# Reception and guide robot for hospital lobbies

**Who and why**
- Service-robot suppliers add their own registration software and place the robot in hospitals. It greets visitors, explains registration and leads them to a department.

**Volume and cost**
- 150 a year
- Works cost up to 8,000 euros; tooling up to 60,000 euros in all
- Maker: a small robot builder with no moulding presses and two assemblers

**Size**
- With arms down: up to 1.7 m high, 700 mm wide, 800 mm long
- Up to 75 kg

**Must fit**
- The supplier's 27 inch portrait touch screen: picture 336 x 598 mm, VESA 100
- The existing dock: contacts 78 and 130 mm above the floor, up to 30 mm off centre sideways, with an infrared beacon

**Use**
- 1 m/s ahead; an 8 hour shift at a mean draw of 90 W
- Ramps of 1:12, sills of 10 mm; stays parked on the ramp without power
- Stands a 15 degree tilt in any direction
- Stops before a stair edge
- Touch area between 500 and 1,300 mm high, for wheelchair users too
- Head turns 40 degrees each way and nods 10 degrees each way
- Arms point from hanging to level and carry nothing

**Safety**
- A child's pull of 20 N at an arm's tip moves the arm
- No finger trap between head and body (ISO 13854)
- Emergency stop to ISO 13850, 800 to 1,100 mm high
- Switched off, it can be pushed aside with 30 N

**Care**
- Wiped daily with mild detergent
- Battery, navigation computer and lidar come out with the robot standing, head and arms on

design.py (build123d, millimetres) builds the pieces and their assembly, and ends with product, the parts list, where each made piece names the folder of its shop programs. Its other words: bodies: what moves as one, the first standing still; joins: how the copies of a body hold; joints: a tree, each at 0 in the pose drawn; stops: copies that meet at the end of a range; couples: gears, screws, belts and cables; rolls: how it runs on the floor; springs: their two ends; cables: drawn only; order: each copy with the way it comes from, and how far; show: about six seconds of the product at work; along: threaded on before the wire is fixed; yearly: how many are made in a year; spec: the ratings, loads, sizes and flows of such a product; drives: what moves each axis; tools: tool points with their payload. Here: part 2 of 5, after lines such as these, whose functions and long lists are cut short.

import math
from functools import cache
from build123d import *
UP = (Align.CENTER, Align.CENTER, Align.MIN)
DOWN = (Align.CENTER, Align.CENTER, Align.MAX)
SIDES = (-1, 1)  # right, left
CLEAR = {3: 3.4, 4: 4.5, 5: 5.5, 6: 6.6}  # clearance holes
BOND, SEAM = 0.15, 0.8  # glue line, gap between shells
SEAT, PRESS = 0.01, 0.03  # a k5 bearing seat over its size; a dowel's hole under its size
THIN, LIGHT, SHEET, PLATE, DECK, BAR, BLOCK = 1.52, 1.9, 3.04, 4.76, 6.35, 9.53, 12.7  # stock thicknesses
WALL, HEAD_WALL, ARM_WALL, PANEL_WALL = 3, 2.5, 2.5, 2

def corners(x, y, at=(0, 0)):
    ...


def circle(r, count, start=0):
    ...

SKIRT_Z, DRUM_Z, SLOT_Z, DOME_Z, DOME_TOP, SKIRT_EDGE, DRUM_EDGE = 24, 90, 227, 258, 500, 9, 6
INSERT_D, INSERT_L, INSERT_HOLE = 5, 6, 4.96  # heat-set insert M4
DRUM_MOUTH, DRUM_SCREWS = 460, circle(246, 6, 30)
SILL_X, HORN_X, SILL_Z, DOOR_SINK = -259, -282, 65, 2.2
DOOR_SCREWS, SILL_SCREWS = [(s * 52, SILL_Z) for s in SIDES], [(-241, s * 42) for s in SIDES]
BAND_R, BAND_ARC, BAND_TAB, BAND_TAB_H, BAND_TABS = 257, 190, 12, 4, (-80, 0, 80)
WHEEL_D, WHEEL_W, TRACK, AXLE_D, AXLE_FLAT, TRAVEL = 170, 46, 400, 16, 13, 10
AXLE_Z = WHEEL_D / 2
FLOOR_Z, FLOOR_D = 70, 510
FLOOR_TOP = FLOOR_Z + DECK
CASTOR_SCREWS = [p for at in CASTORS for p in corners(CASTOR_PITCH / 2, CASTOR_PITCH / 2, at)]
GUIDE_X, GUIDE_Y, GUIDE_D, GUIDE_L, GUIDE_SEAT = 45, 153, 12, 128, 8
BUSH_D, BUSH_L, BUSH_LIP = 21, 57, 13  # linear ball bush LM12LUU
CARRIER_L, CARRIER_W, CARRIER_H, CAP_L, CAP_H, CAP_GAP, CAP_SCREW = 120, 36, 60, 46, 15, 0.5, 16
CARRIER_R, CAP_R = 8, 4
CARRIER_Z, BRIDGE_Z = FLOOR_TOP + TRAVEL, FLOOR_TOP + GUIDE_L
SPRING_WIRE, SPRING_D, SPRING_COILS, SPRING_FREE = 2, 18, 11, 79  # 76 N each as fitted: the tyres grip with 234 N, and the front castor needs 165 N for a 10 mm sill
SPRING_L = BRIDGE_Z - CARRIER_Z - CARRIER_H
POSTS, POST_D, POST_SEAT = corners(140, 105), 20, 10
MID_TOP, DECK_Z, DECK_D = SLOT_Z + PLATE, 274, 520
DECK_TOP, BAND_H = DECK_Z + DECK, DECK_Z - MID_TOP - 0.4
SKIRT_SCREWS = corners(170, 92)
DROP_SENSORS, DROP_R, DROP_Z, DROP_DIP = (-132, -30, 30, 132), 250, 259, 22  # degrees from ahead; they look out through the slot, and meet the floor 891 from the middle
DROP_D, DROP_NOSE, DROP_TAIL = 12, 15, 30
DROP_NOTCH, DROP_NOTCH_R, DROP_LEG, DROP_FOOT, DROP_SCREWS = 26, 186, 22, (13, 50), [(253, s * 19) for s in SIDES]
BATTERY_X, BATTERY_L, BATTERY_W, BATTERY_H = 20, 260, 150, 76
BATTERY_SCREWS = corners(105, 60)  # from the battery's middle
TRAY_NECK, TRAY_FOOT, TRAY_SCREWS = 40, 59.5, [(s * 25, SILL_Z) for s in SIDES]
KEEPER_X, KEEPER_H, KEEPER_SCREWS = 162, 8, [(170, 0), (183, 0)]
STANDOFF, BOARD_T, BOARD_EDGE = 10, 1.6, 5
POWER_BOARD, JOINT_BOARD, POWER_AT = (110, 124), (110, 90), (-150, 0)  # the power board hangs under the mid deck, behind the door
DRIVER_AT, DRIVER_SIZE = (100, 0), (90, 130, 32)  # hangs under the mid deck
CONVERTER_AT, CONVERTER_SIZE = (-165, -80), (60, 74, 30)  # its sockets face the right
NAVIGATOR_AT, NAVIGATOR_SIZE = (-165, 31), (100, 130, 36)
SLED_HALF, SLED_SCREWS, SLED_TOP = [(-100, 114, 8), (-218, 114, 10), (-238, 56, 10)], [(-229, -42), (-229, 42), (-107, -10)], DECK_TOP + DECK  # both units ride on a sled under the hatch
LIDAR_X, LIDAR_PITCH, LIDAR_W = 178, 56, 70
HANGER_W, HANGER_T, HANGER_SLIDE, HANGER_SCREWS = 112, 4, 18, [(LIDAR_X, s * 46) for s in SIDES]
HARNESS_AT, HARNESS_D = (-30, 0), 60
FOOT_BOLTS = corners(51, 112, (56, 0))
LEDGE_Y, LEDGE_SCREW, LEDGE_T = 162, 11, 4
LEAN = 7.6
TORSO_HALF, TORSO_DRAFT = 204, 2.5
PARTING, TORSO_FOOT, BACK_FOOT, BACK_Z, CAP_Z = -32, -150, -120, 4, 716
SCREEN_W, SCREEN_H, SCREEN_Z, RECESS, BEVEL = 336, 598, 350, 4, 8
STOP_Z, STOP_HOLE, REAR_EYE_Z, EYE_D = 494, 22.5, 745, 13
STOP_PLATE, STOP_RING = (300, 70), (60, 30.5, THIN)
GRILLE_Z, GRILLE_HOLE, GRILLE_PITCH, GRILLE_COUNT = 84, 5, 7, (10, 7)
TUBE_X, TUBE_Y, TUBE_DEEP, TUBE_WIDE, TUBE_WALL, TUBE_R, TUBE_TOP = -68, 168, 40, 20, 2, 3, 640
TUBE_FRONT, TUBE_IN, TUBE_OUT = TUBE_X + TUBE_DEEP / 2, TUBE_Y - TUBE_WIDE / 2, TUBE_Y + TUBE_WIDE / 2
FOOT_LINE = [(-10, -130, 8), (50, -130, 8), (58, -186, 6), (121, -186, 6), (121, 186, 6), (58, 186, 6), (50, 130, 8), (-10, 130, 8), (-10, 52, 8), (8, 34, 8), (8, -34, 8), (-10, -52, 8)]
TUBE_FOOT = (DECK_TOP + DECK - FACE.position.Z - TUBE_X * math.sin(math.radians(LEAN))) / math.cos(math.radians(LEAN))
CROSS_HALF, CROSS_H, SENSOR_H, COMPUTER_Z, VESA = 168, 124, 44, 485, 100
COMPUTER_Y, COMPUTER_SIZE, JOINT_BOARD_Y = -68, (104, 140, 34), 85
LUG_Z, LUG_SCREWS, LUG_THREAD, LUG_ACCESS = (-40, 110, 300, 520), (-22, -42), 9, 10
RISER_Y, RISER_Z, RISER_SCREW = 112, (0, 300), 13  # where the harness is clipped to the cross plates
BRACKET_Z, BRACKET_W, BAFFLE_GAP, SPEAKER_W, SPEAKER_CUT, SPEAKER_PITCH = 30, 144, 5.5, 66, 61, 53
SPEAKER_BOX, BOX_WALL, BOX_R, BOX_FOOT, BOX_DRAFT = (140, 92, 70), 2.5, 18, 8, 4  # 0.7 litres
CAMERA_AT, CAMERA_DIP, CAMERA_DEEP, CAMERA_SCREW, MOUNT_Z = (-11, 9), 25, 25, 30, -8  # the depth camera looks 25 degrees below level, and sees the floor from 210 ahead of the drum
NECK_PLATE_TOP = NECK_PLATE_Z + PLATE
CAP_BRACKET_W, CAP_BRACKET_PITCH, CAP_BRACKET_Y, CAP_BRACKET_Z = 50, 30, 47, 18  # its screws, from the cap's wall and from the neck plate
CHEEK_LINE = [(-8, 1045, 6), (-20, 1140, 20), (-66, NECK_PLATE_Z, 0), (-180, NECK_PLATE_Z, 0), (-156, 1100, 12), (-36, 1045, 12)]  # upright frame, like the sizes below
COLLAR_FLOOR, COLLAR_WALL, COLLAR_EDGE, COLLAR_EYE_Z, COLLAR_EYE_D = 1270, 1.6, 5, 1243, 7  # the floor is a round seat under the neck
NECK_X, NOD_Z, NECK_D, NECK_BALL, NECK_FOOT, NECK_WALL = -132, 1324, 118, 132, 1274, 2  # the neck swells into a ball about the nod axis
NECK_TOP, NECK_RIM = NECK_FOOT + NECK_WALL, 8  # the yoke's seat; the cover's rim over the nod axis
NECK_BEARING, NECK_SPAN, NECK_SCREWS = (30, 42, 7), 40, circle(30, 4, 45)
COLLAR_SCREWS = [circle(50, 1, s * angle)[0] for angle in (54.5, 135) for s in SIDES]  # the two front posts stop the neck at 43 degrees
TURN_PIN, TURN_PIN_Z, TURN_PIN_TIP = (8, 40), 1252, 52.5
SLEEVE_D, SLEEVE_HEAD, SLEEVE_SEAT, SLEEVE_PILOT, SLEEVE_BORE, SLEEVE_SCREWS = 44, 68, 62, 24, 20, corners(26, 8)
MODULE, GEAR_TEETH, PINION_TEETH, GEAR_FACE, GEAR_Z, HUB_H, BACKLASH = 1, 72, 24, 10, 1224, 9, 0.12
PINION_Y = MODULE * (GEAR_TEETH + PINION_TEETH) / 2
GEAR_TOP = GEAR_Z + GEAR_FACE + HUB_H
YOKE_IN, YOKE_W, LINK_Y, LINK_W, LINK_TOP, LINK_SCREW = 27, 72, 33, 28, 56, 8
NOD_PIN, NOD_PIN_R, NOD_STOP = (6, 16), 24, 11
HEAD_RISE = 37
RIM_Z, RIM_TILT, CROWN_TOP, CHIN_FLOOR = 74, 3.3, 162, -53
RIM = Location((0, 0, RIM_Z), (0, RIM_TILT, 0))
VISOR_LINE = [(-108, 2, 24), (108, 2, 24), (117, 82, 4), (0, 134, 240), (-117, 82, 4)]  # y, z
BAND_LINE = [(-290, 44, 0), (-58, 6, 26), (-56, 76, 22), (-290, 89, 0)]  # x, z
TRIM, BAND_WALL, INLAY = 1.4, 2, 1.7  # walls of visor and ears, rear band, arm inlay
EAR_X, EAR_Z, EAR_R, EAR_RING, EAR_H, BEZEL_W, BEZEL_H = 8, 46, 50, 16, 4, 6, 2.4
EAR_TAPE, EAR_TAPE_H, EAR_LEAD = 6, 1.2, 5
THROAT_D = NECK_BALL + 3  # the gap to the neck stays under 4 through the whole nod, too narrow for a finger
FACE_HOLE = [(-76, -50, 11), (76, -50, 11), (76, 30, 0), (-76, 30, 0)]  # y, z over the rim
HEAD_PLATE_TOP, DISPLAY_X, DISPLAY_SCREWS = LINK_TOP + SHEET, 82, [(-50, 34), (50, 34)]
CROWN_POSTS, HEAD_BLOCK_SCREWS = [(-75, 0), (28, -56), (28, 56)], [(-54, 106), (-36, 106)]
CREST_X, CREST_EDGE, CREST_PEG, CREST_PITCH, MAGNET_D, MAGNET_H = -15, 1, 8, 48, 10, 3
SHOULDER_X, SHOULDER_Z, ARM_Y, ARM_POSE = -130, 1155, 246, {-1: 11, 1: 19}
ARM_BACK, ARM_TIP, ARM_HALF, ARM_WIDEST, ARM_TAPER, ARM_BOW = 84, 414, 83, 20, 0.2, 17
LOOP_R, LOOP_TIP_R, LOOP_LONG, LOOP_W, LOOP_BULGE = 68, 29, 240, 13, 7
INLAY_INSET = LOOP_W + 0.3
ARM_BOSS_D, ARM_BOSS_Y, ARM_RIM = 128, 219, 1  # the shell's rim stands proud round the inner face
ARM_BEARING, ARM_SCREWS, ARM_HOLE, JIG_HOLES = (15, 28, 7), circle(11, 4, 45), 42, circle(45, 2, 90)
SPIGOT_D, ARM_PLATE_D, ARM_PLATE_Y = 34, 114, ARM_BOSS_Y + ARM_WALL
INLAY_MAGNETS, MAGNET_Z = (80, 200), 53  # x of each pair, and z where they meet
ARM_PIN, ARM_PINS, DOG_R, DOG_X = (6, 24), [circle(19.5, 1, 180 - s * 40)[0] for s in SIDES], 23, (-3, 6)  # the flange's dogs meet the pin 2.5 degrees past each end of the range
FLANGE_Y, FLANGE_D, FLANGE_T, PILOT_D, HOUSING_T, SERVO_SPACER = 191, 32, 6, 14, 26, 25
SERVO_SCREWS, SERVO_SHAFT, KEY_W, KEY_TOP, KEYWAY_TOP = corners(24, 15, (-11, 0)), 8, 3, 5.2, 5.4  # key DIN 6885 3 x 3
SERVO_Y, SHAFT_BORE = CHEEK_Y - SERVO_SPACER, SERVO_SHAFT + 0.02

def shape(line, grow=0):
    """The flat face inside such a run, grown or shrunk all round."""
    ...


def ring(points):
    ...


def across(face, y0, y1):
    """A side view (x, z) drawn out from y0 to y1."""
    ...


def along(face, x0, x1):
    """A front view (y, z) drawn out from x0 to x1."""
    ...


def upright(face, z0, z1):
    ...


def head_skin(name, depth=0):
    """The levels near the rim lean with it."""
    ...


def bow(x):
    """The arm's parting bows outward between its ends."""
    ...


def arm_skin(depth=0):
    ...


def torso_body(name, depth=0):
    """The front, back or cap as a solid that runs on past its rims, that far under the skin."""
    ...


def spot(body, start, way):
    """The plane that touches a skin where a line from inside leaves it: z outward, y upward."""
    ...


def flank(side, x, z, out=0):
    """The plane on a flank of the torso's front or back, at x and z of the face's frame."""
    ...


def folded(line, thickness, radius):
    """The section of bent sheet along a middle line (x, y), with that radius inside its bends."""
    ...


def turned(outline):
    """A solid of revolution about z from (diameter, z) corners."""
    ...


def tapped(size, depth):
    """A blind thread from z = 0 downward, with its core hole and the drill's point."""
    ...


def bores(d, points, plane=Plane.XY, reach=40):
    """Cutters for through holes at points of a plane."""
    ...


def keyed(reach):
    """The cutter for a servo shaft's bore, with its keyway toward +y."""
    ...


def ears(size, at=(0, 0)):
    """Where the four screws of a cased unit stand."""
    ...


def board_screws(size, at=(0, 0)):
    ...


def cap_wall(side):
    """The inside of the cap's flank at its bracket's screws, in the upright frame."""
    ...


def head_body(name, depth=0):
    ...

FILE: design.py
@cache
def ear_place(side):
    """Behind the foot of an ear's ring, where its lamp's lead passes."""
    return spot(head_skin("chin"), (EAR_X, 0, EAR_Z - EAR_R + EAR_RING / 2), (0, side, 0))


def throat():
    return Pos((RIM_Z - CHIN_FLOOR - HEAD_WALL / 2) * math.sin(math.radians(RIM_TILT)), 0) * Face(Wire.make_circle(THROAT_D / 2))


def make_chin():
    with BuildPart() as chin:
        add(head_body("chin"))
        add(head_body("chin", HEAD_WALL), mode=Mode.SUBTRACT)
        split(bisect_by=Plane.XY, keep=Keep.BOTTOM)
        add([upright(throat(), -150, -90), along(shape(FACE_HOLE), 60, 200)], mode=Mode.SUBTRACT)
        add([RIM.inverse() * bores(EAR_LEAD, [(0, 0)], ear_place(s), 8)[0] for s in SIDES], mode=Mode.SUBTRACT)
    return chin.part


def overlay(cutter, high, low=BOND):
    """The layer over the chin that lies inside the cutter."""
    return (head_skin("chin", -high) & cutter) - head_skin("chin", -low)


def make_visor():
    with BuildPart() as visor:
        add(overlay(along(shape(VISOR_LINE), 40, 200), TRIM + BOND))
    return visor.part


def make_rear_band():
    with BuildPart() as band:
        add(overlay(across(shape(BAND_LINE), -200, 200), BAND_WALL + BOND))
    return band.part


def ear_outline(r, short=0):
    top = [RIM_Z - 1 - short - (EAR_X + s * r) * math.tan(math.radians(RIM_TILT)) for s in SIDES]
    return shape([(EAR_X - r, top[0], 0), (EAR_X - r, EAR_Z - r, r - 0.5), (EAR_X + r, EAR_Z - r, r - 0.5), (EAR_X + r, top[1], 0)])


def ear_track(r, wide, short=0):
    """The cutter for a U of that middle radius, whose ends stop that short of the rim."""
    return across(ear_outline(r + wide / 2, short) - ear_outline(r - wide / 2, short - 1), 60, 200)


def make_left_ear():
    """An opal plate: the lamp lies in a channel behind the rim that the cap leaves free."""
    with BuildPart() as ear:
        add(overlay(across(ear_outline(EAR_R), 60, 200), EAR_H))
        add(Pos(0, 0, 0.1) * across(ear_outline(EAR_R - EAR_RING), 60, 200) - head_skin("chin", -TRIM - BOND), mode=Mode.SUBTRACT)
        add(ear_track(EAR_R - EAR_RING / 2, EAR_TAPE + 2, 2) & head_skin("chin", -EAR_TAPE_H - 0.6), mode=Mode.SUBTRACT)
    return ear.part


def make_right_ear():
    with BuildPart() as ear:
        add(make_left_ear().mirror(Plane.XZ))
    return ear.part


def make_left_ear_cap():
    with BuildPart() as cap:
        add(overlay(across(ear_outline(EAR_R - EAR_RING - 0.3), 60, 200), EAR_H, TRIM + 2 * BOND))
    return cap.part


def make_right_ear_cap():
    with BuildPart() as cap:
        add(make_left_ear_cap().mirror(Plane.XZ))
    return cap.part


def make_left_ear_bezel():
    with BuildPart() as bezel:
        add(overlay(ear_track(EAR_R + 0.3 + BEZEL_W / 2, BEZEL_W), BEZEL_H))
    return bezel.part


def make_right_ear_bezel():
    with BuildPart() as bezel:
        add(make_left_ear_bezel().mirror(Plane.XZ))
    return bezel.part


def make_left_head_block():
    """Bonded into the chin."""
    (x0, y), (x1, _) = HEAD_BLOCK_SCREWS
    with BuildPart() as block:
        with Locations(((x0 + x1) / 2, y - 5, LINK_TOP)):
            Box(x1 - x0 + 10, 50, 12, align=(Align.CENTER, Align.MIN, Align.MAX))
        with Locations(((x0 + x1) / 2, y + 5, LINK_TOP - 3)):
            Box(x1 - x0 + 4, 12, 12, align=(Align.CENTER, Align.MIN, Align.MAX), mode=Mode.SUBTRACT)
        add(head_skin("chin", HEAD_WALL + BOND), mode=Mode.INTERSECT)
        add(bores(2.3, HEAD_BLOCK_SCREWS, Plane.XY.offset(LINK_TOP)), mode=Mode.SUBTRACT)
    return block.part


def make_right_head_block():
    with BuildPart() as block:
        add(make_left_head_block().mirror(Plane.XZ))
    return block.part


# Arms: the same pieces left and right


def bowed(z0, z1):
    """What lies between two heights over the arm's bowed parting."""
    xs = (-ARM_BACK, (ARM_TIP - ARM_BACK) / 2, ARM_TIP)
    centre_z = ARM_BOW - (radius := ((xs[2] - xs[1]) ** 2 + ARM_BOW ** 2) / (2 * ARM_BOW))
    low, high = ([(x, z + centre_z + math.sqrt(radius ** 2 - (x - xs[1]) ** 2)) for x in (xs[0] - 60, xs[1], xs[2] + 60)] for z in (z0, z1))
    return across(Face(Wire([Edge.make_three_point_arc(*low), Edge.make_line(low[2], high[2]), Edge.make_three_point_arc(*high), Edge.make_line(high[0], low[0])])), -150, 150)


def loop_outline(inset=0):
    r0, r1 = LOOP_R - inset, LOOP_TIP_R - inset
    slant, bulge = math.acos((LOOP_R - LOOP_TIP_R) / LOOP_LONG), math.atan(4 * LOOP_BULGE / LOOP_LONG)
    p = Vector(math.cos(slant + bulge), math.sin(slant + bulge)) * r0
    q = Vector(LOOP_LONG, 0) + Vector(math.cos(slant - bulge), math.sin(slant - bulge)) * r1
    side = Edge.make_tangent_arc(p, (math.sin(slant + bulge), -math.cos(slant + bulge)), q)
    return Face(Wire([Edge.make_three_point_arc((p.X, -p.Y), (-r0, 0), p), side, Edge.make_three_point_arc(q, (LOOP_LONG + r1, 0), (q.X, -q.Y)), side.mirror(Plane.XZ)]))


def loop_prism(inset=0):
    return upright(loop_outline(inset), 4, 90)


def make_arm_shell():
    with BuildPart() as shell:
        add(arm_skin())
        add(arm_skin(ARM_WALL), mode=Mode.SUBTRACT)
        add(bowed(-ARM_WALL - ARM_RIM, 90), mode=Mode.INTERSECT)
        add(loop_prism(), mode=Mode.SUBTRACT)
    return shell.part


def make_arm_loop():
    with BuildPart() as loop:
        add(arm_skin(-0.6))
        add(arm_skin(ARM_WALL + 0.8), mode=Mode.SUBTRACT)
        add(loop_prism(BOND), mode=Mode.INTERSECT)
        add(loop_prism(LOOP_W + 3), mode=Mode.SUBTRACT)
        add(loop_prism(LOOP_W) - arm_skin(INLAY + BOND), mode=Mode.SUBTRACT)  # ledge for the inlay
    return loop.part


def make_arm_inlay():
    with BuildPart() as inlay:
        add(arm_skin())
        add(loop_prism(INLAY_INSET), mode=Mode.INTERSECT)
        add(arm_skin(INLAY), mode=Mode.SUBTRACT)
    return inlay.part


def make_inlay_block():
    """Bonded under the inlay, with a seat for each magnet.."""
    near, far = INLAY_MAGNETS
    with BuildPart() as block:
        with BuildSketch(Plane.XY.offset(MAGNET_Z + 1.2)):
            with Locations(((near + far) / 2, 0)):
                SlotCenterToCenter(far - near, 14)
        extrude(amount=12)
        add(arm_skin(INLAY + BOND), mode=Mode.INTERSECT)
        with Locations(*[(x, 0, MAGNET_Z) for x in INLAY_MAGNETS]):
            Cylinder(MAGNET_D / 2 + 0.1, MAGNET_H, align=UP, mode=Mode.SUBTRACT)
    return block.part


@cache
def root_body(depth=0):
    """The arm's inner face with the drum at the shoulder, as a solid that runs on past its rim, that far under the skin."""
    floor, lean = ARM_BOSS_Y - ARM_Y + depth, 2 * math.tan(math.radians(3))
    drum, face = turned([(0, floor), *[(ARM_BOSS_D - 2 * depth + lean * z, z) for z in (floor, 30)], (0, 30)]), bowed(depth - ARM_WALL, 90)
    with BuildPart() as body:
        with BuildSketch(Plane.XY.offset(-20)):
            with Locations(((ARM_TIP - ARM_BACK) / 2, 0)):
                Rectangle(ARM_TIP + ARM_BACK + 8, 2 * ARM_HALF + 8)
        extrude(amount=60, taper=-5)
        add(face, mode=Mode.INTERSECT)
        add(drum)
        cone = body.faces().filter_by(GeomType.CONE)[0].edges()
        fillet([e for e in cone if e.geom_type == GeomType.BSPLINE], 3 + depth)
        fillet(body.edges().filter_by(GeomType.CIRCLE).sort_by(Axis.Z)[0], 5 - depth)
    return body.part.solid()


@cache
def root_outline(count=120):
    """Points round the inside of the shell, at its parting."""
    level = (arm_skin(ARM_WALL + BOND) & bowed(-1, 0)).faces().filter_by(GeomType.CYLINDER).sort_by(Axis.Z)[-1]
    points = [(p.X, p.Y, 0) for p in level.outer_wire().positions([k / count for k in range(count)])]
    return points if sum(a[0] * b[1] - a[1] * b[0] for a, b in zip(points, points[1:] + points[:1])) > 0 else points[::-1]


def make_arm_root():
    """The inner face, bonded into the shell's rim; the arm plate is bonded onto the floor of its drum."""
    outside, room, outline, floor = root_body(), root_body(ARM_WALL), Face(ring(root_outline())), Plane.XY.offset(ARM_BOSS_Y - ARM_Y)
    with BuildPart() as root:
        add(upright(outline, -40, 30))
        add(outside, mode=Mode.INTERSECT)
        add(room, mode=Mode.SUBTRACT)
        add(bores(SPIGOT_D + 0.4, [(0, 0)], floor, 6) + bores(3, JIG_HOLES, floor, 6), mode=Mode.SUBTRACT)  # the bonding jig's pins clock the arm plate
    return root.part


def make_magnet_posts():
    """Two hollow posts on a strip, each with a seat for a magnet.."""
    near, far = INLAY_MAGNETS
    with BuildPart() as posts:
        with BuildSketch():
            with Locations(((near + far) / 2, 0)):
                SlotCenterToCenter(far - near, 18)
        extrude(amount=2 * ARM_BOW)
        add(bowed(BOND, 2), mode=Mode.INTERSECT)
        for x in INLAY_MAGNETS:
            foot, seat = round(bow(x)) - 2, MAGNET_Z - MAGNET_H
            add(Pos(x, 0) * turned([(0, foot), (13.2, foot), (13.2, seat + 2), (MAGNET_D + 0.2, seat + 2), (MAGNET_D + 0.2, seat), (0, seat)]) & bowed(BOND, 90))
        add(bores(8, [(x, 0) for x in INLAY_MAGNETS], reach=60), mode=Mode.SUBTRACT)
    return posts.part


# Chassis


def plate(outline, thickness, *drilled):
    """A flat plate from its outline and its holes, as (diameter, points)."""
    with BuildPart() as cut:
        add(upright(outline, 0, thickness))
        add([bore for d, points in drilled for bore in bores(d, points)], mode=Mode.SUBTRACT)
    return cut.part


GUIDES = corners(GUIDE_X, GUIDE_Y)
FLOOR_THREADS = [(5, CASTOR_SCREWS + SILL_SCREWS), (4, KEEPER_SCREWS)]
MID_THREADS = [(4, DRUM_SCREWS + ears(DRIVER_SIZE, DRIVER_AT))]
HOLDER_SCREWS = [tuple((Rot(0, 0, a) * Pos(*p)).position)[:2] for a in DROP_SENSORS for p in DROP_SCREWS]
DECK_THREADS = [(4, SLED_SCREWS + HANGER_SCREWS + HOLDER_SCREWS + corners(LEDGE_SCREW, LEDGE_Y))]
SLED_THREADS = [(4, ears(NAVIGATOR_SIZE, NAVIGATOR_AT) + [(CONVERTER_AT[0] + y, CONVERTER_AT[1] - x) for x, y in ears(CONVERTER_SIZE)])]
LIDAR_SCREWS = corners(LIDAR_PITCH / 2, LIDAR_PITCH / 2, (LIDAR_X, 0))
CLINCH_HOLE, STANDOFF_HOLE = {4: 5.4, 6: 8.7}, 4.2


def make_bottom_plate():
    with BuildSketch() as outline:
        Circle(FLOOR_D / 2)
        for s in SIDES:
            with Locations((0, s * (TRACK / 2 - WHEEL_W / 2 - 4 + 60))):
                RectangleRounded(WHEEL_D + 12, 120, 6, mode=Mode.SUBTRACT)
            with Locations((0, s * (GUIDE_Y + 10))):
                RectangleRounded(CAP_L + 6, CARRIER_W + 40, 6, mode=Mode.SUBTRACT)
                RectangleRounded(24, 2 * (CARRIER_W + 30), 10, mode=Mode.SUBTRACT)  # the motor's lead dips into this when the wheel drops
    return plate(outline.face(), DECK, (GUIDE_SEAT, GUIDES), (CLEAR[6], POSTS), (CLEAR[5], SKIRT_SCREWS), *FLOOR_THREADS)


TRAY_HOLES, SUNK_D = [(BATTERY_X + x, y) for x, y in BATTERY_SCREWS], 9


def make_battery_tray():
    """Slides in on the bottom plate: its notch goes under the keeper, and its flange is screwed to the sill."""
    flange, half, rear, end, notch = SILL_X - SHEET / 2, BATTERY_W / 2, BATTERY_X - BATTERY_L / 2, KEEPER_X + 8, BLOCK / 2 + 0.3
    side = [(KEEPER_X - 1, notch, 0), (end - 3, notch, 0), (end, notch + 3, 0), (end, half, 12), (rear, half, 12), (rear - 35, TRAY_NECK, 12), (SILL_X - 10, TRAY_NECK, 0)]
    with BuildPart() as tray:
        add(across(folded([(end, SHEET / 2), (flange, SHEET / 2), (flange, TRAY_FOOT - FLOOR_TOP)], SHEET, SHEET + 1), -half, half))
        add(upright(shape(side + [(x, -y, r) for x, y, r in reversed(side)]), -40, 10), mode=Mode.INTERSECT)
        with BuildSketch():
            with Locations((BATTERY_X, 0)):
                RectangleRounded(BATTERY_L - 60, BATTERY_W - 60, 12)
            with Locations((SILL_X + 45, 0)):  # finger hole
                SlotOverall(50, 24, rotation=90)
        extrude(amount=SHEET, mode=Mode.SUBTRACT)
        add(bores(CLEAR[4], TRAY_HOLES) + bores(CLEAR[4], [(y, z - FLOOR_TOP) for y, z in TRAY_SCREWS], Plane.YZ.offset(flange), 3), mode=Mode.SUBTRACT)
        add([Pos(*p) * turned([(0, 0), (SUNK_D, 0), (0, SUNK_D / 2)]) for p in TRAY_HOLES], mode=Mode.SUBTRACT)
    return tray.part


KEEPER_LINE = [(KEEPER_X + x, z, 0) for x, z in ((0, 0), (28, 0), (28, KEEPER_H), (-10, KEEPER_H), (-10, SHEET + 2), (-6, SHEET + 0.3), (0, SHEET + 0.3))]


def make_tray_keeper():
    with BuildPart() as keeper:
        add(across(shape(KEEPER_LINE), -BLOCK / 2, BLOCK / 2))
        add(bores(CLEAR[4], KEEPER_SCREWS), mode=Mode.SUBTRACT)
    return keeper.part


SILL_HALF = [(-233, 59, 4), (HORN_X, 59, 1), (HORN_X, 45, 1), (SILL_X, 45, 2)]
SILL_LINE, SILL_SINK, SILL_THREAD = SILL_HALF + [(x, -y, r) for x, y, r in reversed(SILL_HALF)], (10, 2.8), 12


def make_door_sill():
    """Under the bottom plate's rear edge: it takes the tray's screws, and its horns take the door's."""
    with BuildPart() as sill:
        add(upright(shape(SILL_LINE), 0, BLOCK))
        add(bores(CLEAR[5], SILL_SCREWS) + bores(SILL_SINK[0], SILL_SCREWS, reach=SILL_SINK[1]), mode=Mode.SUBTRACT)
        for x, points in ((SILL_X, TRAY_SCREWS), (HORN_X, DOOR_SCREWS)):
            add([Pos(x, y, z - FLOOR_Z + BLOCK) * Rot(0, -90, 0) * tapped(4, SILL_THREAD) for y, z in points], mode=Mode.SUBTRACT)
    return sill.part


def make_mid_deck():
    with BuildSketch() as outline:
        RectangleRounded(546, 526, 238)
        for a in BAND_TABS:
            with Locations(Rot(0, 0, 180 + a) * Pos(BAND_R + 0.4 - PLATE / 2, 0)):
                Rectangle(PLATE, BAND_TAB + 0.6, mode=Mode.SUBTRACT)
    return plate(outline.face(), PLATE, (POST_SEAT, POSTS), (HARNESS_D, [HARNESS_AT]), (STANDOFF_HOLE, board_screws(POWER_BOARD, POWER_AT)), *MID_THREADS)


def make_top_deck():
    with BuildSketch() as outline:
        Circle(DECK_D / 2)
        with Locations((LIDAR_X - HANGER_SLIDE / 2, 0)):
            RectangleRounded(LIDAR_W + HANGER_SLIDE + 1, LIDAR_W + 1, 8.5, mode=Mode.SUBTRACT)
        with Locations(*[Rot(0, 0, a) * Pos(DROP_NOTCH_R, 0) for a in DROP_SENSORS]):
            RectangleRounded(100, DROP_NOTCH, 8, align=(Align.MIN, Align.CENTER), mode=Mode.SUBTRACT)
    return plate(outline.face(), DECK, (CLEAR[6], POSTS), (HARNESS_D, [HARNESS_AT]), (CLINCH_HOLE[6], FOOT_BOLTS), *DECK_THREADS)


def make_sled():
    """Three screws under the hatch free it, and it comes out with the navigation computer and the converter."""
    with BuildSketch() as outline:
        add(shape(SLED_HALF + [(x, -y, r) for x, y, r in reversed(SLED_HALF)]))
        for middle, size in ((NAVIGATOR_AT, NAVIGATOR_SIZE[:2]), (CONVERTER_AT, CONVERTER_SIZE[1::-1])):
            with Locations(middle):
                RectangleRounded(size[0] - 14, size[1] - 14, 10, mode=Mode.SUBTRACT)
        with Locations(*[(x, y + math.copysign(10, y)) for x, y in POSTS if x < 0]):  # the heads of the deck's rear screws locate it
            SlotCenterToCenter(20, 11, rotation=90, mode=Mode.SUBTRACT)
    return plate(outline.face(), DECK, (CLEAR[4], SLED_SCREWS), *SLED_THREADS)


def make_lidar_hanger():
    """Hangs the lidar through the top deck. With two thumb screws out, it slides back and lifts out toward the hatch."""
    with BuildPart() as hanger:
        for wide, high in ((HANGER_W, HANGER_T), (LIDAR_W, -DECK)):
            with BuildSketch():
                with Locations((LIDAR_X, 0)):
                    RectangleRounded(LIDAR_W, wide, 8)
            extrude(amount=high)
        add(bores(CLEAR[3], LIDAR_SCREWS) + bores(CLEAR[4], HANGER_SCREWS) + bores(48, [(LIDAR_X, 0)]), mode=Mode.SUBTRACT)
    return hanger.part


DROP_SEAT = Plane(Location((DROP_R, 0, DROP_Z), (0, DROP_DIP - 90, 0))).offset(DROP_NOSE)  # behind the collar of a sensor that looks ahead; x points up its holder


def make_drop_holder():
    """Its foot bridges a notch of the top deck, and its leg tips the sensor down."""
    level, tip = DECK_TOP + LIGHT / 2, DROP_SEAT.from_local_coords((-DROP_LEG / 2, 0, LIGHT / 2))
    knee = tip + DROP_SEAT.x_dir * ((level - tip.Z) / DROP_SEAT.x_dir.Z)
    rim, (long, wide) = DECK_D / 2, DROP_FOOT
    half = [(rim + 1, wide / 2, 0), (rim - long, wide / 2, 2), (rim - long, DROP_LEG / 2, 0), (tip.X - 5, DROP_LEG / 2, 0)]
    with BuildPart() as holder:
        add(across(folded([(rim, level), (knee.X, knee.Z), (tip.X, tip.Z)], LIGHT, LIGHT + 1), -wide, wide))
        add(upright(shape(half + [(x, -y, r) for x, y, r in reversed(half)]), MID_TOP, DECK_TOP + 5), mode=Mode.INTERSECT)
        add(bores(DROP_D + 0.3, [(0, 0)], DROP_SEAT, 4) + bores(CLEAR[4], DROP_SCREWS, Plane.XY.offset(level), 3), mode=Mode.SUBTRACT)
    return holder.part


def rod_end(d, spigot):
    """A bar's end from its face inward, as (diameter, distance past the shoulder)."""
    if not spigot:
        return [(d - 1, 0), (d, -0.5)]
    wide, long = spigot
    return [(wide - 0.6, long), (wide, long - 0.3), (wide, 0), (d - 0.6, 0), (d, -0.3)]


def rod_ends(d, length, top=None, foot=None):
    return [(x, length + z) for x, z in rod_end(d, top)], [(x, -z) for x, z in rod_end(d, foot)]


def rod(d, length, size, depth, *spigots):
    """A round bar with a blind thread in each end; spigots (diameter, length) stand on its top and its foot."""
    upper, lower = rod_ends(d, length, *spigots)
    with BuildPart() as bar:
        add(turned([(0, lower[0][1]), *lower, *upper[::-1], (0, upper[0][1])]))
        add([Pos(0, 0, upper[0][1]) * tapped(size, depth), Pos(0, 0, lower[0][1]) * Rot(180, 0, 0) * tapped(size, depth)], mode=Mode.SUBTRACT)
    return bar.part


def tube(d, bore, length):
    with BuildPart() as sleeve:
        Cylinder(d / 2, length, align=UP)
        Cylinder(bore / 2, length, align=UP, mode=Mode.SUBTRACT)
    return sleeve.part


GUIDE_SPIGOT, COLLAR_SPIGOT = (GUIDE_SEAT - 0.03, 2.5), (7.5, COLLAR_WALL)  # a guide ends short of its screw's run-out; the collar's screws seat on their posts, not on the resin
POST, GUIDE = (POST_D, SLOT_Z - FLOOR_TOP, 6, 16, (POST_SEAT - 0.2, PLATE + 6)), (GUIDE_D - 0.01, GUIDE_L, 5, 17, GUIDE_SPIGOT, GUIDE_SPIGOT)
CROWN_POST = (8, CROWN_TOP - HEAD_WALL - HEAD_PLATE_TOP, 4, 10)
DECK_SPACER, SKIRT_SPACER = (16, POST_SEAT, DECK_Z - MID_TOP), (12, FLOOR_Z - SKIRT_Z - WALL, 5, 12)
COLLAR_POST = (12, COLLAR_FLOOR - COLLAR_WALL - NECK_PLATE_TOP, 5, 12, COLLAR_SPIGOT)


def make_post():
    return rod(*POST)


def make_guide():
    return rod(*GUIDE)


def make_crown_post():
    return rod(*CROWN_POST)


def make_deck_spacer():
    return tube(*DECK_SPACER)


def make_skirt_spacer():
    return rod(*SKIRT_SPACER)


def make_collar_post():
    return rod(*COLLAR_POST)


def make_spring():
    return tube(SPRING_D, SPRING_D - 2 * SPRING_WIRE, SPRING_L)


AXLE_SLOT = AXLE_D + 0.1
CARRIER_SLOT, CAP_SLOT = AXLE_Z + AXLE_FLAT / 2 - CARRIER_Z, CARRIER_Z - CAP_GAP - AXLE_Z + AXLE_FLAT / 2
CAP_THREAD, BUSH_SEAT = 16, BUSH_D + 0.06  # the bushes are bonded in


def make_axle_block():
    """Slides on the guides; the cap squeezes the hub motor's flatted axle into its slot."""
    with BuildPart() as block:
        with BuildSketch():
            RectangleRounded(CARRIER_L, CARRIER_W, CARRIER_R)
        extrude(amount=CARRIER_H)
        Box(AXLE_SLOT, CARRIER_W, CARRIER_SLOT, align=UP, mode=Mode.SUBTRACT)
        for d, reach in ((BUSH_SEAT, BUSH_L), (BUSH_LIP, CARRIER_H)):  # the springs stand on the lips
            add(bores(d, [(s * GUIDE_X, 0) for s in SIDES], reach=reach), mode=Mode.SUBTRACT)
        add([Pos(s * CAP_SCREW, 0) * Rot(180, 0, 0) * tapped(6, CAP_THREAD) for s in SIDES], mode=Mode.SUBTRACT)
    return block.part


def make_axle_cap():
    with BuildPart() as cap:
        with BuildSketch():
            RectangleRounded(CAP_L, CARRIER_W, CAP_R)
        extrude(amount=-CAP_H)
        Box(AXLE_SLOT, CARRIER_W, CAP_SLOT, align=DOWN, mode=Mode.SUBTRACT)
        add(bores(CLEAR[6], [(s * CAP_SCREW, 0) for s in SIDES]), mode=Mode.SUBTRACT)
    return cap.part


def make_bridge():
    with BuildSketch() as outline:
        SlotCenterToCenter(2 * GUIDE_X, 26)
    return plate(outline.face(), PLATE, (GUIDE_SEAT, [(s * GUIDE_X, 0) for s in SIDES]), (6, [(0, 0)]))


def board(size):
    with BuildSketch() as outline:
        Rectangle(*size)
    return plate(outline.face(), BOARD_T, (3.2, board_screws(size)))


def make_power_board():
    return board(POWER_BOARD)


def make_joint_board():
    return board(JOINT_BOARD)


# Torso frame: one weldment, and what is fixed to it


def make_foot_plate():
    return plate(shape(FOOT_LINE), DECK, (CLEAR[6], FOOT_BOLTS), (8, [(89, s * TUBE_Y) for s in SIDES]))


def upright_tube(side):
    """The lugs' screws go in through the wide holes of the inner wall."""
    with BuildPart() as post:
        with BuildSketch(Plane.XY.offset(TUBE_FOOT - 10)):
            RectangleRounded(TUBE_DEEP, TUBE_WIDE, TUBE_R)
            RectangleRounded(TUBE_DEEP - 2 * TUBE_WALL, TUBE_WIDE - 2 * TUBE_WALL, TUBE_R - TUBE_WALL, mode=Mode.SUBTRACT)
        extrude(amount=TUBE_TOP - TUBE_FOOT + 10)
        split(bisect_by=Plane(Location((0, 0, TUBE_FOOT), (0, LEAN, 0))))
        add(bores(CLEAR[5], [(0, z) for z in LUG_Z], Plane.XZ) + bores(LUG_ACCESS, [(0, z) for z in LUG_Z], Plane.XZ.offset(side * TUBE_WIDE / 2), 5), mode=Mode.SUBTRACT)
    return post.part


def make_right_upright():
    return upright_tube(-1)


def make_left_upright():
    return upright_tube(1)


def cross_plate(high, windows=()):
    with BuildSketch() as outline:
        RectangleRounded(2 * CROSS_HALF, high, 3)
        for y, wide in windows:
            with Locations((y, 0)):
                RectangleRounded(wide, high - 48, 10, mode=Mode.SUBTRACT)
    return outline.face()


COMPUTER_SCREWS = [(COMPUTER_Y + y, z) for z, y in ears(COMPUTER_SIZE)]
CAMERA_SCREWS, MOUNT_SCREWS = ([(s * CAMERA_SCREW, z) for s in SIDES] for z in (0, MOUNT_Z))
CAMERA_BACK = Location((CAMERA_AT[0], 0, CAMERA_AT[1]), (0, CAMERA_DIP + LEAN, 0)) * Location(Plane.YZ.offset(-CAMERA_DEEP))  # in the face's frame


def riser_screws(z):
    return [(s * (RISER_Y + RISER_SCREW), z) for s in SIDES]


def make_sensor_plate():
    return plate(cross_plate(SENSOR_H), SHEET, (CLEAR[4], MOUNT_SCREWS), (CLINCH_HOLE[4], riser_screws(RISER_Z[0])))

def make_camera_mount():
    """Tips the depth camera toward the floor."""
    foot, top = TUBE_FRONT + 1.5 * SHEET, (CAMERA_BACK * Pos(0, 12, -SHEET / 2)).position
    knee = top.Z - (top.X - foot) / math.tan(math.radians(CAMERA_DIP + LEAN))
    with BuildPart() as mount:
        add(across(folded([(foot, MOUNT_Z - 12), (foot, knee), (top.X, top.Z)], SHEET, SHEET + 1), -CAMERA_SCREW - 10, CAMERA_SCREW + 10))
        add(bores(CLINCH_HOLE[4], MOUNT_SCREWS, Plane.YZ.offset(foot), 3) + bores(CLEAR[4], CAMERA_SCREWS, Plane(CAMERA_BACK), 4), mode=Mode.SUBTRACT)
    return mount.part


def make_screen_plate():
    """VESA 100 for the screen."""
    return plate(cross_plate(CROSS_H, [(-105, 76), (0, 70), (105, 76)]), SHEET, (CLEAR[4], corners(VESA / 2, VESA / 2)), (CLINCH_HOLE[4], riser_screws(RISER_Z[1] - SCREEN_Z)))


def make_computer_plate():
    return plate(cross_plate(CROSS_H, [(COMPUTER_Y, 120), (JOINT_BOARD_Y, 72)]), PLATE, (4, COMPUTER_SCREWS), (STANDOFF_HOLE, board_screws(JOINT_BOARD, (JOINT_BOARD_Y, 0))))


def make_shoulder_plate():
    servo = [(SHOULDER_X + y, SHOULDER_Z + x) for x, y in SERVO_SCREWS]
    return plate(shape(CHEEK_LINE), SHEET, (CLEAR[4], servo), (HOUSING_LIP, [(SHOULDER_X, SHOULDER_Z)]), (44, [(-74, 1120)]))


TURN_OFFSET = 7
TURN_HOLES = [(x, TURN_OFFSET + y) for x, y in circle(15.5, 6, 30) if abs(x) > 1]
TURN_SCREWS = [(x, PINION_Y + y) for x, y in TURN_HOLES]


CAP_BRACKET_SCREWS = [(end * CAP_BRACKET_PITCH / 2, CAP_BRACKET_Y) for end in SIDES]


def cap_bracket_place(side):
    """On the neck plate: x along the cap's wall, y inward from it."""
    return Location(Plane(cap_wall(side).origin - (0, 0, CAP_BRACKET_Z), cap_wall(side).x_dir))


def cap_bracket_threads():
    return [tuple((cap_bracket_place(s) * Pos(*p)).position - (NECK_X, 0, 0))[:2] for s in SIDES for p in CAP_BRACKET_SCREWS]


def cap_bracket_leg():
    """Its outer face, which leans with the cap's wall and just clears it as the cap goes on."""
    return Plane(cap_bracket_place(1).inverse() * cap_wall(1).location).offset(-BOND)


def make_cap_bracket():
    leg = cap_bracket_leg()
    top = leg.from_local_coords((0, 8, -SHEET / 2))
    knee = top - leg.y_dir * ((top.Z - SHEET / 2) / leg.y_dir.Z)
    with BuildPart() as bracket:
        add(along(folded([(CAP_BRACKET_Y + 7, SHEET / 2), (knee.Y, knee.Z), (top.Y, top.Z)], SHEET, SHEET + 1), -CAP_BRACKET_W / 2, CAP_BRACKET_W / 2))
        add(bores(CLEAR[4], CAP_BRACKET_SCREWS) + bores(CLINCH_HOLE[4], [(x, 0) for x, _ in CAP_BRACKET_SCREWS], leg, 5), mode=Mode.SUBTRACT)
    return bracket.part


def make_neck_plate():
    with BuildSketch() as outline:
        with Locations((9, 0)):
            RectangleRounded(128, 2 * TUBE_IN + 12, 6)
        with GridLocations(0, 230, 1, 2):
            RectangleRounded(70, 50, 12, mode=Mode.SUBTRACT)
    return plate(outline.face(), PLATE, (NECK_HOUSING_D + 0.4, [(0, 0)]), (4, cap_bracket_threads()), (CLEAR[4], NECK_SCREWS), (12.5, [(0, PINION_Y)]), (CLEAR[3], TURN_SCREWS), (CLEAR[5], COLLAR_SCREWS))


def lug_line():
    """Across the torso: the two slants lie behind the front's flank and behind the flank plate and the back's edge, and the heel against the tube's front keeps it from turning."""
    y = lambda x: TORSO_HALF - WALL / math.cos(math.radians(TORSO_DRAFT)) - abs(x - PARTING) * math.tan(math.radians(TORSO_DRAFT))
    return [(-80, TUBE_OUT, 0), (TUBE_FRONT + 0.1, TUBE_OUT, 0), (TUBE_FRONT + 0.1, TUBE_Y + 2, 1), (-42, TUBE_Y + 2, 1), (-42, 184, 0), (-14, 184, 2), (-14, y(-14), 2), (PARTING, y(PARTING), 0), (-74, y(-74), 2), (-80, 194, 2)]


def make_lug():
    with BuildPart() as lug:
        add(upright(shape(lug_line()), -BLOCK / 2, BLOCK / 2))
        add([flank(1, x, 0, -WALL) * tapped(4, LUG_THREAD) for x in LUG_SCREWS] + bores(5, [(TUBE_X, 0)], Plane.XZ.offset(-TUBE_OUT)), mode=Mode.SUBTRACT)
    return lug.part


SPEAKER_SCREWS, BOX_LEAD = corners(SPEAKER_PITCH / 2, SPEAKER_PITCH / 2), 50


@cache
def baffle():
    """The loudspeaker's seat, square behind the grille: z toward it."""
    return spot(torso_body("back", WALL), (-100, 0, GRILLE_Z), (-1, 0, 0)).offset(-BAFFLE_GAP)


def make_speaker_bracket():
    near, top = TUBE_FRONT - SHEET / 2, baffle().from_local_coords((0, SPEAKER_BOX[1] / 2 + 1, -SHEET / 2))
    knee = top - baffle().y_dir * ((top.Z - BRACKET_Z) / baffle().y_dir.Z)
    with BuildPart() as bracket:
        add(across(folded([(near, MOUNT_Z - 10), (near, BRACKET_Z), (knee.X, knee.Z), (top.X, top.Z)], SHEET, SHEET + 1), -BRACKET_W / 2, BRACKET_W / 2))
        add(bores(CLEAR[4], MOUNT_SCREWS, Plane.YZ.offset(near), 4), mode=Mode.SUBTRACT)
        add(bores(SPEAKER_CUT, [(0, 0)], baffle(), 4) + bores(3, SPEAKER_SCREWS, baffle(), 4), mode=Mode.SUBTRACT)
    return bracket.part


@cache
def box_body(depth=0):
    """The loudspeaker's box as a solid that runs on past its rim, that far under the skin."""
    (wide, high, deep), past = SPEAKER_BOX, 10
    grow = past * math.tan(math.radians(BOX_DRAFT)) - depth
    with BuildPart() as body:
        with BuildSketch(Plane.XY.offset(past)):
            RectangleRounded(wide + 2 * grow, high + 2 * grow, BOX_R + grow)
        extrude(amount=depth - deep - past, taper=BOX_DRAFT)
        fillet(body.faces().sort_by(Axis.Z)[0].edges(), BOX_FOOT - depth)
    return body.part.solid()


def box_lead_place():
    return spot(box_body(), (0, 0, -BOX_LEAD), (0, 1, 0))


def make_speaker_box():
    """Its rim is bonded behind the bracket, and the same glue seals the lead's hole."""
    with BuildPart() as box:
        add(box_body())
        add(box_body(BOX_WALL), mode=Mode.SUBTRACT)
        split(bisect_by=Plane.XY, keep=Keep.BOTTOM)
        add(bores(4, [(0, 0)], box_lead_place(), 6), mode=Mode.SUBTRACT)
    return box.part


def make_stop_plate():
    """Bonded inside the back; it takes a palm's blow on the stop button to the shell's corners."""
    with BuildSketch() as outline:
        RectangleRounded(*STOP_PLATE, 10)
    return plate(outline.face(), LIGHT, (STOP_HOLE, [(0, 0)]))


def make_stop_ring():
    """The yellow background, bonded on the back round the stop button's collar."""
    return tube(*STOP_RING)


# Shoulders, z outward from the middle of the torso

HOUSING_LIP, SINK_D, SINK, LEAD_HOLE = 25, 8, 6, 5
HOUSING_LINE = [(-42, -22, 7), (20, -22, 7), (20, 22, 7), (-42, 22, 7)]


def seats(bearing, lip, long):
    """A housing's bore from z = 0 up: a bearing goes in from each end, against the lip between them."""
    _, d, wide = bearing
    half = [(d + 1, 0), (d, 0.5), (d, wide), (lip, wide)]
    return half + [(x, long - z) for x, z in reversed(half)]


def make_shoulder_housing():
    with BuildPart() as housing:
        with BuildSketch():
            add(shape(HOUSING_LINE))
        extrude(amount=HOUSING_T)
        add(turned([(0, 0), *seats(ARM_BEARING, HOUSING_LIP, HOUSING_T), (0, HOUSING_T)]), mode=Mode.SUBTRACT)
        with Locations(*[(*p, HOUSING_T) for p in SERVO_SCREWS]):
            CounterBoreHole(CLEAR[4] / 2, SINK_D / 2, SINK)
        add(bores(ARM_PIN[0] - PRESS, ARM_PINS), mode=Mode.SUBTRACT)  # the stop pin takes one on the right, the other on the left
    return housing.part


SHAFT_END, SHAFT_SEAT, SHAFT_SET, SHAFT_WIRE = SERVO_Y + 2, TUBE_IN + HOUSING_T, SERVO_Y + 9, SERVO_Y + 19.5
ARM_CLIP, NECK_CLIP = (14.3, 1), (28.6, 1.5)  # DIN 471: groove, thickness
SHAFT_NOSE = ARM_BEARING[0] - 0.1  # the bearings slip over this, and are pressed home by their inner rings
SHAFT_LINE = [(SHAFT_NOSE - 1, SHAFT_END), (SHAFT_NOSE, SHAFT_END + 0.5), (SHAFT_NOSE, TUBE_IN - 0.5), (ARM_BEARING[0] + SEAT, TUBE_IN - 0.3), (ARM_BEARING[0] + SEAT, SHAFT_SEAT), (18, SHAFT_SEAT), (18, FLANGE_Y - FLANGE_T)]
PILOT_LINE = [(PILOT_D, FLANGE_Y), (PILOT_D, FLANGE_Y + 1.5), (PILOT_D - 1, FLANGE_Y + 2)]
RELIEF_D, RELIEF_END = 11.4, SHAFT_END + 23  # drilled wider than the keyway from the flange, so that the broach cuts only where the key lies


def shaft_flange(corner=3):
    with BuildSketch() as outline:
        with Locations((sum(DOG_X) / 2, 0)):
            Rectangle(DOG_X[1] - DOG_X[0], 2 * DOG_R)
        Circle(DOG_R, mode=Mode.INTERSECT)
        Circle(FLANGE_D / 2)
        fillet([v for v in outline.vertices() if round(v.X, 2) in DOG_X and abs(v.Y) < FLANGE_D / 2], corner)
    return outline.face()


def make_shoulder_shaft():
    with BuildPart() as shaft:
        add(upright(shaft_flange(), FLANGE_Y - FLANGE_T, FLANGE_Y))
        add(turned([(0, SHAFT_END), *SHAFT_LINE, *PILOT_LINE, (0, FLANGE_Y + 2)]))
        add(turned([(0, FLANGE_Y + 3), (RELIEF_D, FLANGE_Y + 3), (RELIEF_D, RELIEF_END), (0, RELIEF_END - RELIEF_D / 2 * math.tan(math.radians(31)))]), mode=Mode.SUBTRACT)
        add(keyed(FLANGE_Y + 3), mode=Mode.SUBTRACT)
        add(Pos(0, 0, TUBE_IN - ARM_CLIP[1] - 0.1) * tube(20, ARM_CLIP[0], ARM_CLIP[1] + 0.1), mode=Mode.SUBTRACT)
        add(bores(4, ARM_SCREWS, Plane.XY.offset(FLANGE_Y), FLANGE_T + 0.5), mode=Mode.SUBTRACT)
        add(bores(4, [(0, SHAFT_SET)], Plane.YZ.offset(6), 6) + bores(LEAD_HOLE, [(0, SHAFT_WIRE)], Plane.YZ.offset(6), 6), mode=Mode.SUBTRACT)  # set screw; lamp lead, on the side that swings clear of the motor spacers
    return shaft.part


SPIGOT = (SPIGOT_D, PILOT_D + 0.1, ARM_PLATE_Y - FLANGE_Y)


def make_arm_spigot():
    """Bonded into the arm; it stands between flange and arm plate, so that the arm's screws clamp metal only."""
    with BuildPart() as spigot:
        add(tube(*SPIGOT))
        add(bores(CLEAR[4], ARM_SCREWS), mode=Mode.SUBTRACT)
    return spigot.part


def make_arm_plate():
    with BuildSketch() as outline:
        Circle(ARM_PLATE_D / 2)
    return plate(outline.face(), PLATE, (12, [(0, 0)]), (CLEAR[4], ARM_SCREWS), (3, JIG_HOLES))


# Neck

NECK_HOUSING_D, NECK_FLANGE, NECK_FLANGE_T, NECK_LIP = 50, 68, 6, 39
NECK_HIGH = NECK_PLATE_TOP + NECK_FLANGE_T
NECK_LOW = NECK_HIGH - NECK_SPAN
NECK_HOUSING_LINE = [(NECK_HOUSING_D - 1, 0), (NECK_HOUSING_D, 0.5), (NECK_HOUSING_D, NECK_SPAN - NECK_FLANGE_T), (NECK_FLANGE, NECK_SPAN - NECK_FLANGE_T), (NECK_FLANGE, NECK_SPAN)]
NECK_BORE_LINE = seats(NECK_BEARING, NECK_LIP, NECK_SPAN)
SLEEVE_TOP, SLEEVE_CHIN, SLEEVE_THREAD = NECK_TOP + 2.5, NECK_TOP - 16, 10
SLEEVE_LINE = [(NECK_BEARING[0] - 1, NECK_LOW - 5), (NECK_BEARING[0] + SEAT, NECK_LOW - 4.5), (NECK_BEARING[0] + SEAT, GEAR_TOP), (SLEEVE_D, GEAR_TOP), (SLEEVE_D, SLEEVE_CHIN), (SLEEVE_HEAD, SLEEVE_CHIN)]
SLEEVE_HEAD_LINE = [(SLEEVE_PILOT - 1, SLEEVE_TOP), (SLEEVE_PILOT, SLEEVE_TOP - 0.5), (SLEEVE_PILOT, NECK_TOP), (SLEEVE_SEAT, NECK_TOP), (SLEEVE_SEAT, NECK_FOOT), (SLEEVE_HEAD, NECK_FOOT)]
GEAR_SET, PINION_SET, GEAR_HOLE = GEAR_FACE + HUB_H / 2, GEAR_FACE + 3.5, 4.1


def make_neck_housing():
    """With its bearings, the sleeve and the gear it is built on the bench, and drops into the neck plate as one."""
    with BuildPart() as housing:
        add(turned(NECK_HOUSING_LINE + NECK_BORE_LINE[::-1]))
        add(bores(4, NECK_SCREWS, reach=NECK_SPAN), mode=Mode.SUBTRACT)
    return housing.part


def make_neck_sleeve():
    with BuildPart() as sleeve:
        add(turned([(SLEEVE_BORE, NECK_LOW - 5), *SLEEVE_LINE, *SLEEVE_HEAD_LINE[::-1], (SLEEVE_BORE, SLEEVE_TOP)]))
        add(Pos(0, 0, NECK_LOW - NECK_CLIP[1] - 0.1) * tube(40, NECK_CLIP[0], NECK_CLIP[1] + 0.1), mode=Mode.SUBTRACT)
        add([Pos(*p, NECK_TOP) * tapped(4, SLEEVE_THREAD) for p in SLEEVE_SCREWS], mode=Mode.SUBTRACT)
        add(bores(4, [(0, GEAR_Z + GEAR_SET)], Plane.YZ.offset(NECK_BEARING[0] / 2), 10), mode=Mode.SUBTRACT)  # the gear's screw is its cross pin
        add(bores(TURN_PIN[0] - PRESS, [(0, TURN_PIN_Z)], Plane.YZ.offset(SLEEVE_D / 2), SLEEVE_D / 2), mode=Mode.SUBTRACT)
    return sleeve.part


def toothed(teeth):
    """An involute wheel, a tooth on +x."""
    pitch, angle = MODULE * teeth / 2, math.radians(20)
    base, root, tip = pitch * math.cos(angle), pitch - 1.25 * MODULE, pitch + MODULE
    involute = lambda a: math.tan(a) - a
    half = lambda r: (math.pi * MODULE / 2 - BACKLASH) / (2 * pitch) + involute(angle) - involute(math.acos(min(1, base / r)))
    at = lambda r, a: Vector(r * math.cos(a), r * math.sin(a))
    edges, step = [], 2 * math.pi / teeth
    for k in range(teeth):
        up, down = ([at(r, k * step + s * half(r)) for r in (root, pitch, tip)] for s in SIDES)
        edges += [Edge.make_three_point_arc(*up), Edge.make_line(up[2], down[2]), Edge.make_three_point_arc(*down), Edge.make_line(down[0], at(root, (k + 1) * step - half(root)))]
    return Face(Wire(edges))


GEAR_BORE, GEAR_HUB, GEAR_FOOT, PINION_BORE, PINION_HUB, PINION_H = NECK_BEARING[0] + 0.05, 46, 34, 6.02, 18, GEAR_FACE + 7


def make_neck_gear():
    with BuildPart() as gear:
        add(upright(toothed(GEAR_TEETH), 0, GEAR_FACE))
        Cylinder(GEAR_HUB / 2, GEAR_FACE + HUB_H, align=UP)
        Cylinder(GEAR_FOOT / 2, GEAR_Z - NECK_HIGH, align=DOWN)  # stands on the upper bearing
        add(bores(GEAR_BORE, [(0, 0)]) + bores(GEAR_HOLE, [(0, GEAR_SET)], Plane.YZ.offset(20), 10), mode=Mode.SUBTRACT)
    return gear.part


def make_neck_pinion():
    with BuildPart() as pinion:
        add(upright(toothed(PINION_TEETH), 0, GEAR_FACE))
        Cylinder(PINION_HUB / 2, PINION_H, align=UP)
        add(bores(PINION_BORE, [(0, 0)]) + bores(4, [(0, PINION_SET)], Plane.YZ.offset(6), 6), mode=Mode.SUBTRACT)
    return pinion.part


NOD_SCREWS = [(y, -x) for x, y in SERVO_SCREWS]
NOD_BUSH = 10


def make_neck_yoke():
    """From the nod axis: the servo stands inside the right cheek, the left one carries the bush."""
    side, floor = YOKE_IN + SHEET / 2, NECK_TOP - NOD_Z + SHEET / 2
    with BuildPart() as yoke:
        add(along(folded([(-side, 42), (-side, floor), (side, floor), (side, 16)], SHEET, SHEET + 1), -YOKE_W / 2, YOKE_W / 2))
        base, right = Plane.XY.offset(floor), Plane.XZ.offset(side)
        add(bores(SLEEVE_PILOT + 0.2, [(0, 0)], base, 3) + bores(CLEAR[4], SLEEVE_SCREWS, base, 3), mode=Mode.SUBTRACT)
        add(bores(14, [(0, 0)], right, 3) + bores(CLEAR[4], NOD_SCREWS, right, 3) + bores(NOD_BUSH, [(0, 0)], Plane.XZ.offset(-side), 3), mode=Mode.SUBTRACT)
        with BuildSketch(right.offset(-SHEET)):  # the stop pin runs in here
            SlotArc(Edge.make_circle(NOD_PIN_R, start_angle=90 - NOD_STOP + 1, end_angle=90 + NOD_STOP - 1), NOD_PIN[0] + 0.8)
        extrude(amount=2 * SHEET, mode=Mode.SUBTRACT)
    return yoke.part


LINK_L, LINK_THREAD = HEAD_RISE + LINK_TOP, 10
LINK_LINE = [(-LINK_W / 2, -12, 6), (LINK_W / 2, -12, 6), (LINK_W / 2, LINK_L, 0), (-LINK_W / 2, LINK_L, 0)]


def make_nod_link():
    """Keyed on the servo's shaft, or clamped on the pivot pin; the head plate lies on its end."""
    with BuildPart() as link:
        add(upright(shape(LINK_LINE), -BAR / 2, BAR / 2))
        add([keyed(BAR)] + bores(NOD_PIN[0] - PRESS, [(0, NOD_PIN_R)]) + bores(5, [(0, 0)], Plane.YZ.offset(10), 10), mode=Mode.SUBTRACT)
        add([Pos(s * LINK_SCREW, LINK_L) * Rot(-90, 0, 0) * tapped(4, LINK_THREAD) for s in SIDES], mode=Mode.SUBTRACT)
    return link.part


LINK_SCREWS = corners(LINK_SCREW, LINK_Y + BAR / 2)
BLOCK_SCREWS = [(x, s * y) for s in SIDES for x, y in HEAD_BLOCK_SCREWS]


def make_head_plate():
    level, front = LINK_TOP + SHEET / 2, DISPLAY_X - SHEET / 2
    half = [(100, 66, 0), (-10, 66, 10), (-28, 114, 5), (-62, 114, 5), (-66, 30, 12), (-88, 14, 6)]
    with BuildPart() as frame:
        add(across(folded([(-100, level), (front, level), (front, 22)], SHEET, SHEET + 1), -130, 130))
        add(upright(shape(half + [(x, -y, r) for x, y, r in reversed(half)]), 0, 100), mode=Mode.INTERSECT)
        add(upright(shape([(-44, -29, 6), (44, -29, 6), (44, 24, 6), (-44, 24, 6)]), LINK_TOP - 1, 100), mode=Mode.SUBTRACT)  # the servo's motor and the leads
        top = Plane.XY.offset(level)
        add(bores(CLEAR[4], LINK_SCREWS + CROWN_POSTS, top, 3) + bores(CLEAR[3], BLOCK_SCREWS, top, 3) + bores(CLEAR[3], DISPLAY_SCREWS, Plane.YZ.offset(front), 3), mode=Mode.SUBTRACT)
    return frame.part


# Standard parts

CAP_HEADS = {3: (5.5, 3, 2.5), 4: (7, 4, 3), 5: (8.5, 5, 4), 6: (10, 6, 5)}  # ISO 4762: across, high, key
BUTTON_HEADS = {3: (5.7, 1.65, 2), 4: (7.6, 2.2, 2.5), 5: (9.5, 2.75, 3)}  # ISO 7380
CLINCH_BODIES = {4: (7.9, 2), 6: (11, 4)}  # across, high
NUT_H, CLINCH_SHANK, TRAVEL_SCREW = 5.2, 0.9, 60


def screw(size, length, head, high, key):
    with BuildPart() as bolt:
        add(turned([(0, -length), (0.8 * size, -length), (size, 0.1 * size - length), (size, 0), *head, (0, high)]))
        with BuildSketch(Plane.XY.offset(high)):
            RegularPolygon(key / 2, 6, major_radius=False)
        extrude(amount=-0.55 * (high or size), mode=Mode.SUBTRACT)
    return bolt.part


@cache
def make_cap_screw(size, length):
    wide, high, key = CAP_HEADS[size]
    return screw(size, length, [(wide, 0), (wide, 0.9 * high), (0.9 * wide, high)], high, key)


@cache
def make_button_screw(size, length):
    wide, high, key = BUTTON_HEADS[size]
    return screw(size, length, [(wide, 0), (wide, 0.15 * high), (0.9 * wide, 0.4 * high), (0.7 * wide, 0.78 * high), (0.42 * wide, high)], high, key)


@cache
def make_set_screw(size, length):
    return screw(size, length, [], 0, size / 2)


def make_sunk_screw():
    """ISO 10642 M4 x 10."""
    with BuildPart() as bolt:
        add(turned([(0, -10), (3.2, -10), (4, -9.6), (4, -2.48), (8.96, 0), (0, 0)]))
        with BuildSketch():
            RegularPolygon(1.25, 6, major_radius=False)
        extrude(amount=-1.8, mode=Mode.SUBTRACT)
    return bolt.part


def make_flange_bolt():
    """DIN 6921 M5 x 16."""
    with BuildPart() as bolt:
        with BuildSketch():
            RegularPolygon(4, 6, major_radius=False)
        extrude(amount=5.4)
        add(turned([(0, -16), (4, -16), (5, -15.2), (5, 0), (11.8, 0), (11.8, 1), (8, 1.8), (0, 1.8)]))
    return bolt.part


def make_tapping_screw():
    with BuildPart() as bolt:
        add(turned([(0, -9.5), (0.6, -9.5), (2.9, -7.2), (2.9, 0), (5.5, 0), (5.5, 1.4), (3.6, 2.4), (0, 2.4)]))
        with Locations((0, 0, 2.4)):
            Box(2.8, 0.7, 1.4, align=DOWN, mode=Mode.SUBTRACT)
            Box(0.7, 2.8, 1.4, align=DOWN, mode=Mode.SUBTRACT)
    return bolt.part


def hexagon(flats, high, bore, shank=(0, 0)):
    with BuildPart() as head:
        with BuildSketch():
            RegularPolygon(flats / 2, 6, major_radius=False)
        extrude(amount=high)
        add(turned([(bore, 0), (flats, 0), (1.2 * flats, 0.08 * flats), (1.2 * flats, high - 0.08 * flats), (flats, high), (bore, high)]), mode=Mode.INTERSECT)
        size, long = shank
        if size:
            add(turned([(0, 0), (size, 0), (size, 0.1 * size - long), (0.8 * size, -long), (0, -long)]))
    return head.part


def make_nut():
    return hexagon(10, NUT_H, 6)


def make_travel_screw():
    return hexagon(10, 4, 0, (6, TRAVEL_SCREW))


SPACER_STUD, SPACER_THREAD = 6, 10


def make_motor_spacer():
    with BuildPart() as spacer:
        add(hexagon(7, SERVO_SPACER, 0, (4, SPACER_STUD)))
        add(Pos(0, 0, SERVO_SPACER) * tapped(4, SPACER_THREAD), mode=Mode.SUBTRACT)
    return spacer.part


TERMINAL_T, TERMINAL_L, LOCK_WASHER_T = 0.8, 12, 0.9


def make_contact_stud():
    return revolved([(0, 0), (4, 0), (4, 15.5), (3.1, 16), (0, 16)])


def make_contact_nut():
    return hexagon(7, 3.2, 4)


def make_lock_washer():
    """DIN 127 B, pressed flat."""
    with BuildPart() as washer:
        add(tube(7.6, 4.1, LOCK_WASHER_T))
        with Locations(Location((3, 0, LOCK_WASHER_T / 2), (30, 0, 0))):
            Box(4, 0.3, 4, mode=Mode.SUBTRACT)
    return washer.part


def make_ring_terminal():
    """Its barrel points along +x."""
    with BuildPart() as terminal:
        with BuildSketch():
            Circle(4.25)
            Rectangle(8, 3.4, align=(Align.MIN, Align.CENTER))
            Circle(2.15, mode=Mode.SUBTRACT)
        extrude(amount=TERMINAL_T)
        with BuildSketch(Plane.YZ.offset(TERMINAL_L)):
            with Locations((0, 2)):
                Circle(2)
                Circle(1.3, mode=Mode.SUBTRACT)
        extrude(amount=-5)
    return terminal.part


def revolved(outline):
    with BuildPart() as body:
        add(turned(outline))
    return body.part


def make_clinch_nut(size):
    hole, (wide, high) = CLINCH_HOLE[size], CLINCH_BODIES[size]
    return revolved([(size, -CLINCH_SHANK), (hole, -CLINCH_SHANK), (hole, 0), (wide, 0), (wide, high), (size, high)])


def make_insert():
    return revolved([(4, 0), (INSERT_D, 0), (INSERT_D, -INSERT_L), (4, -INSERT_L)])


THUMB_L = 10
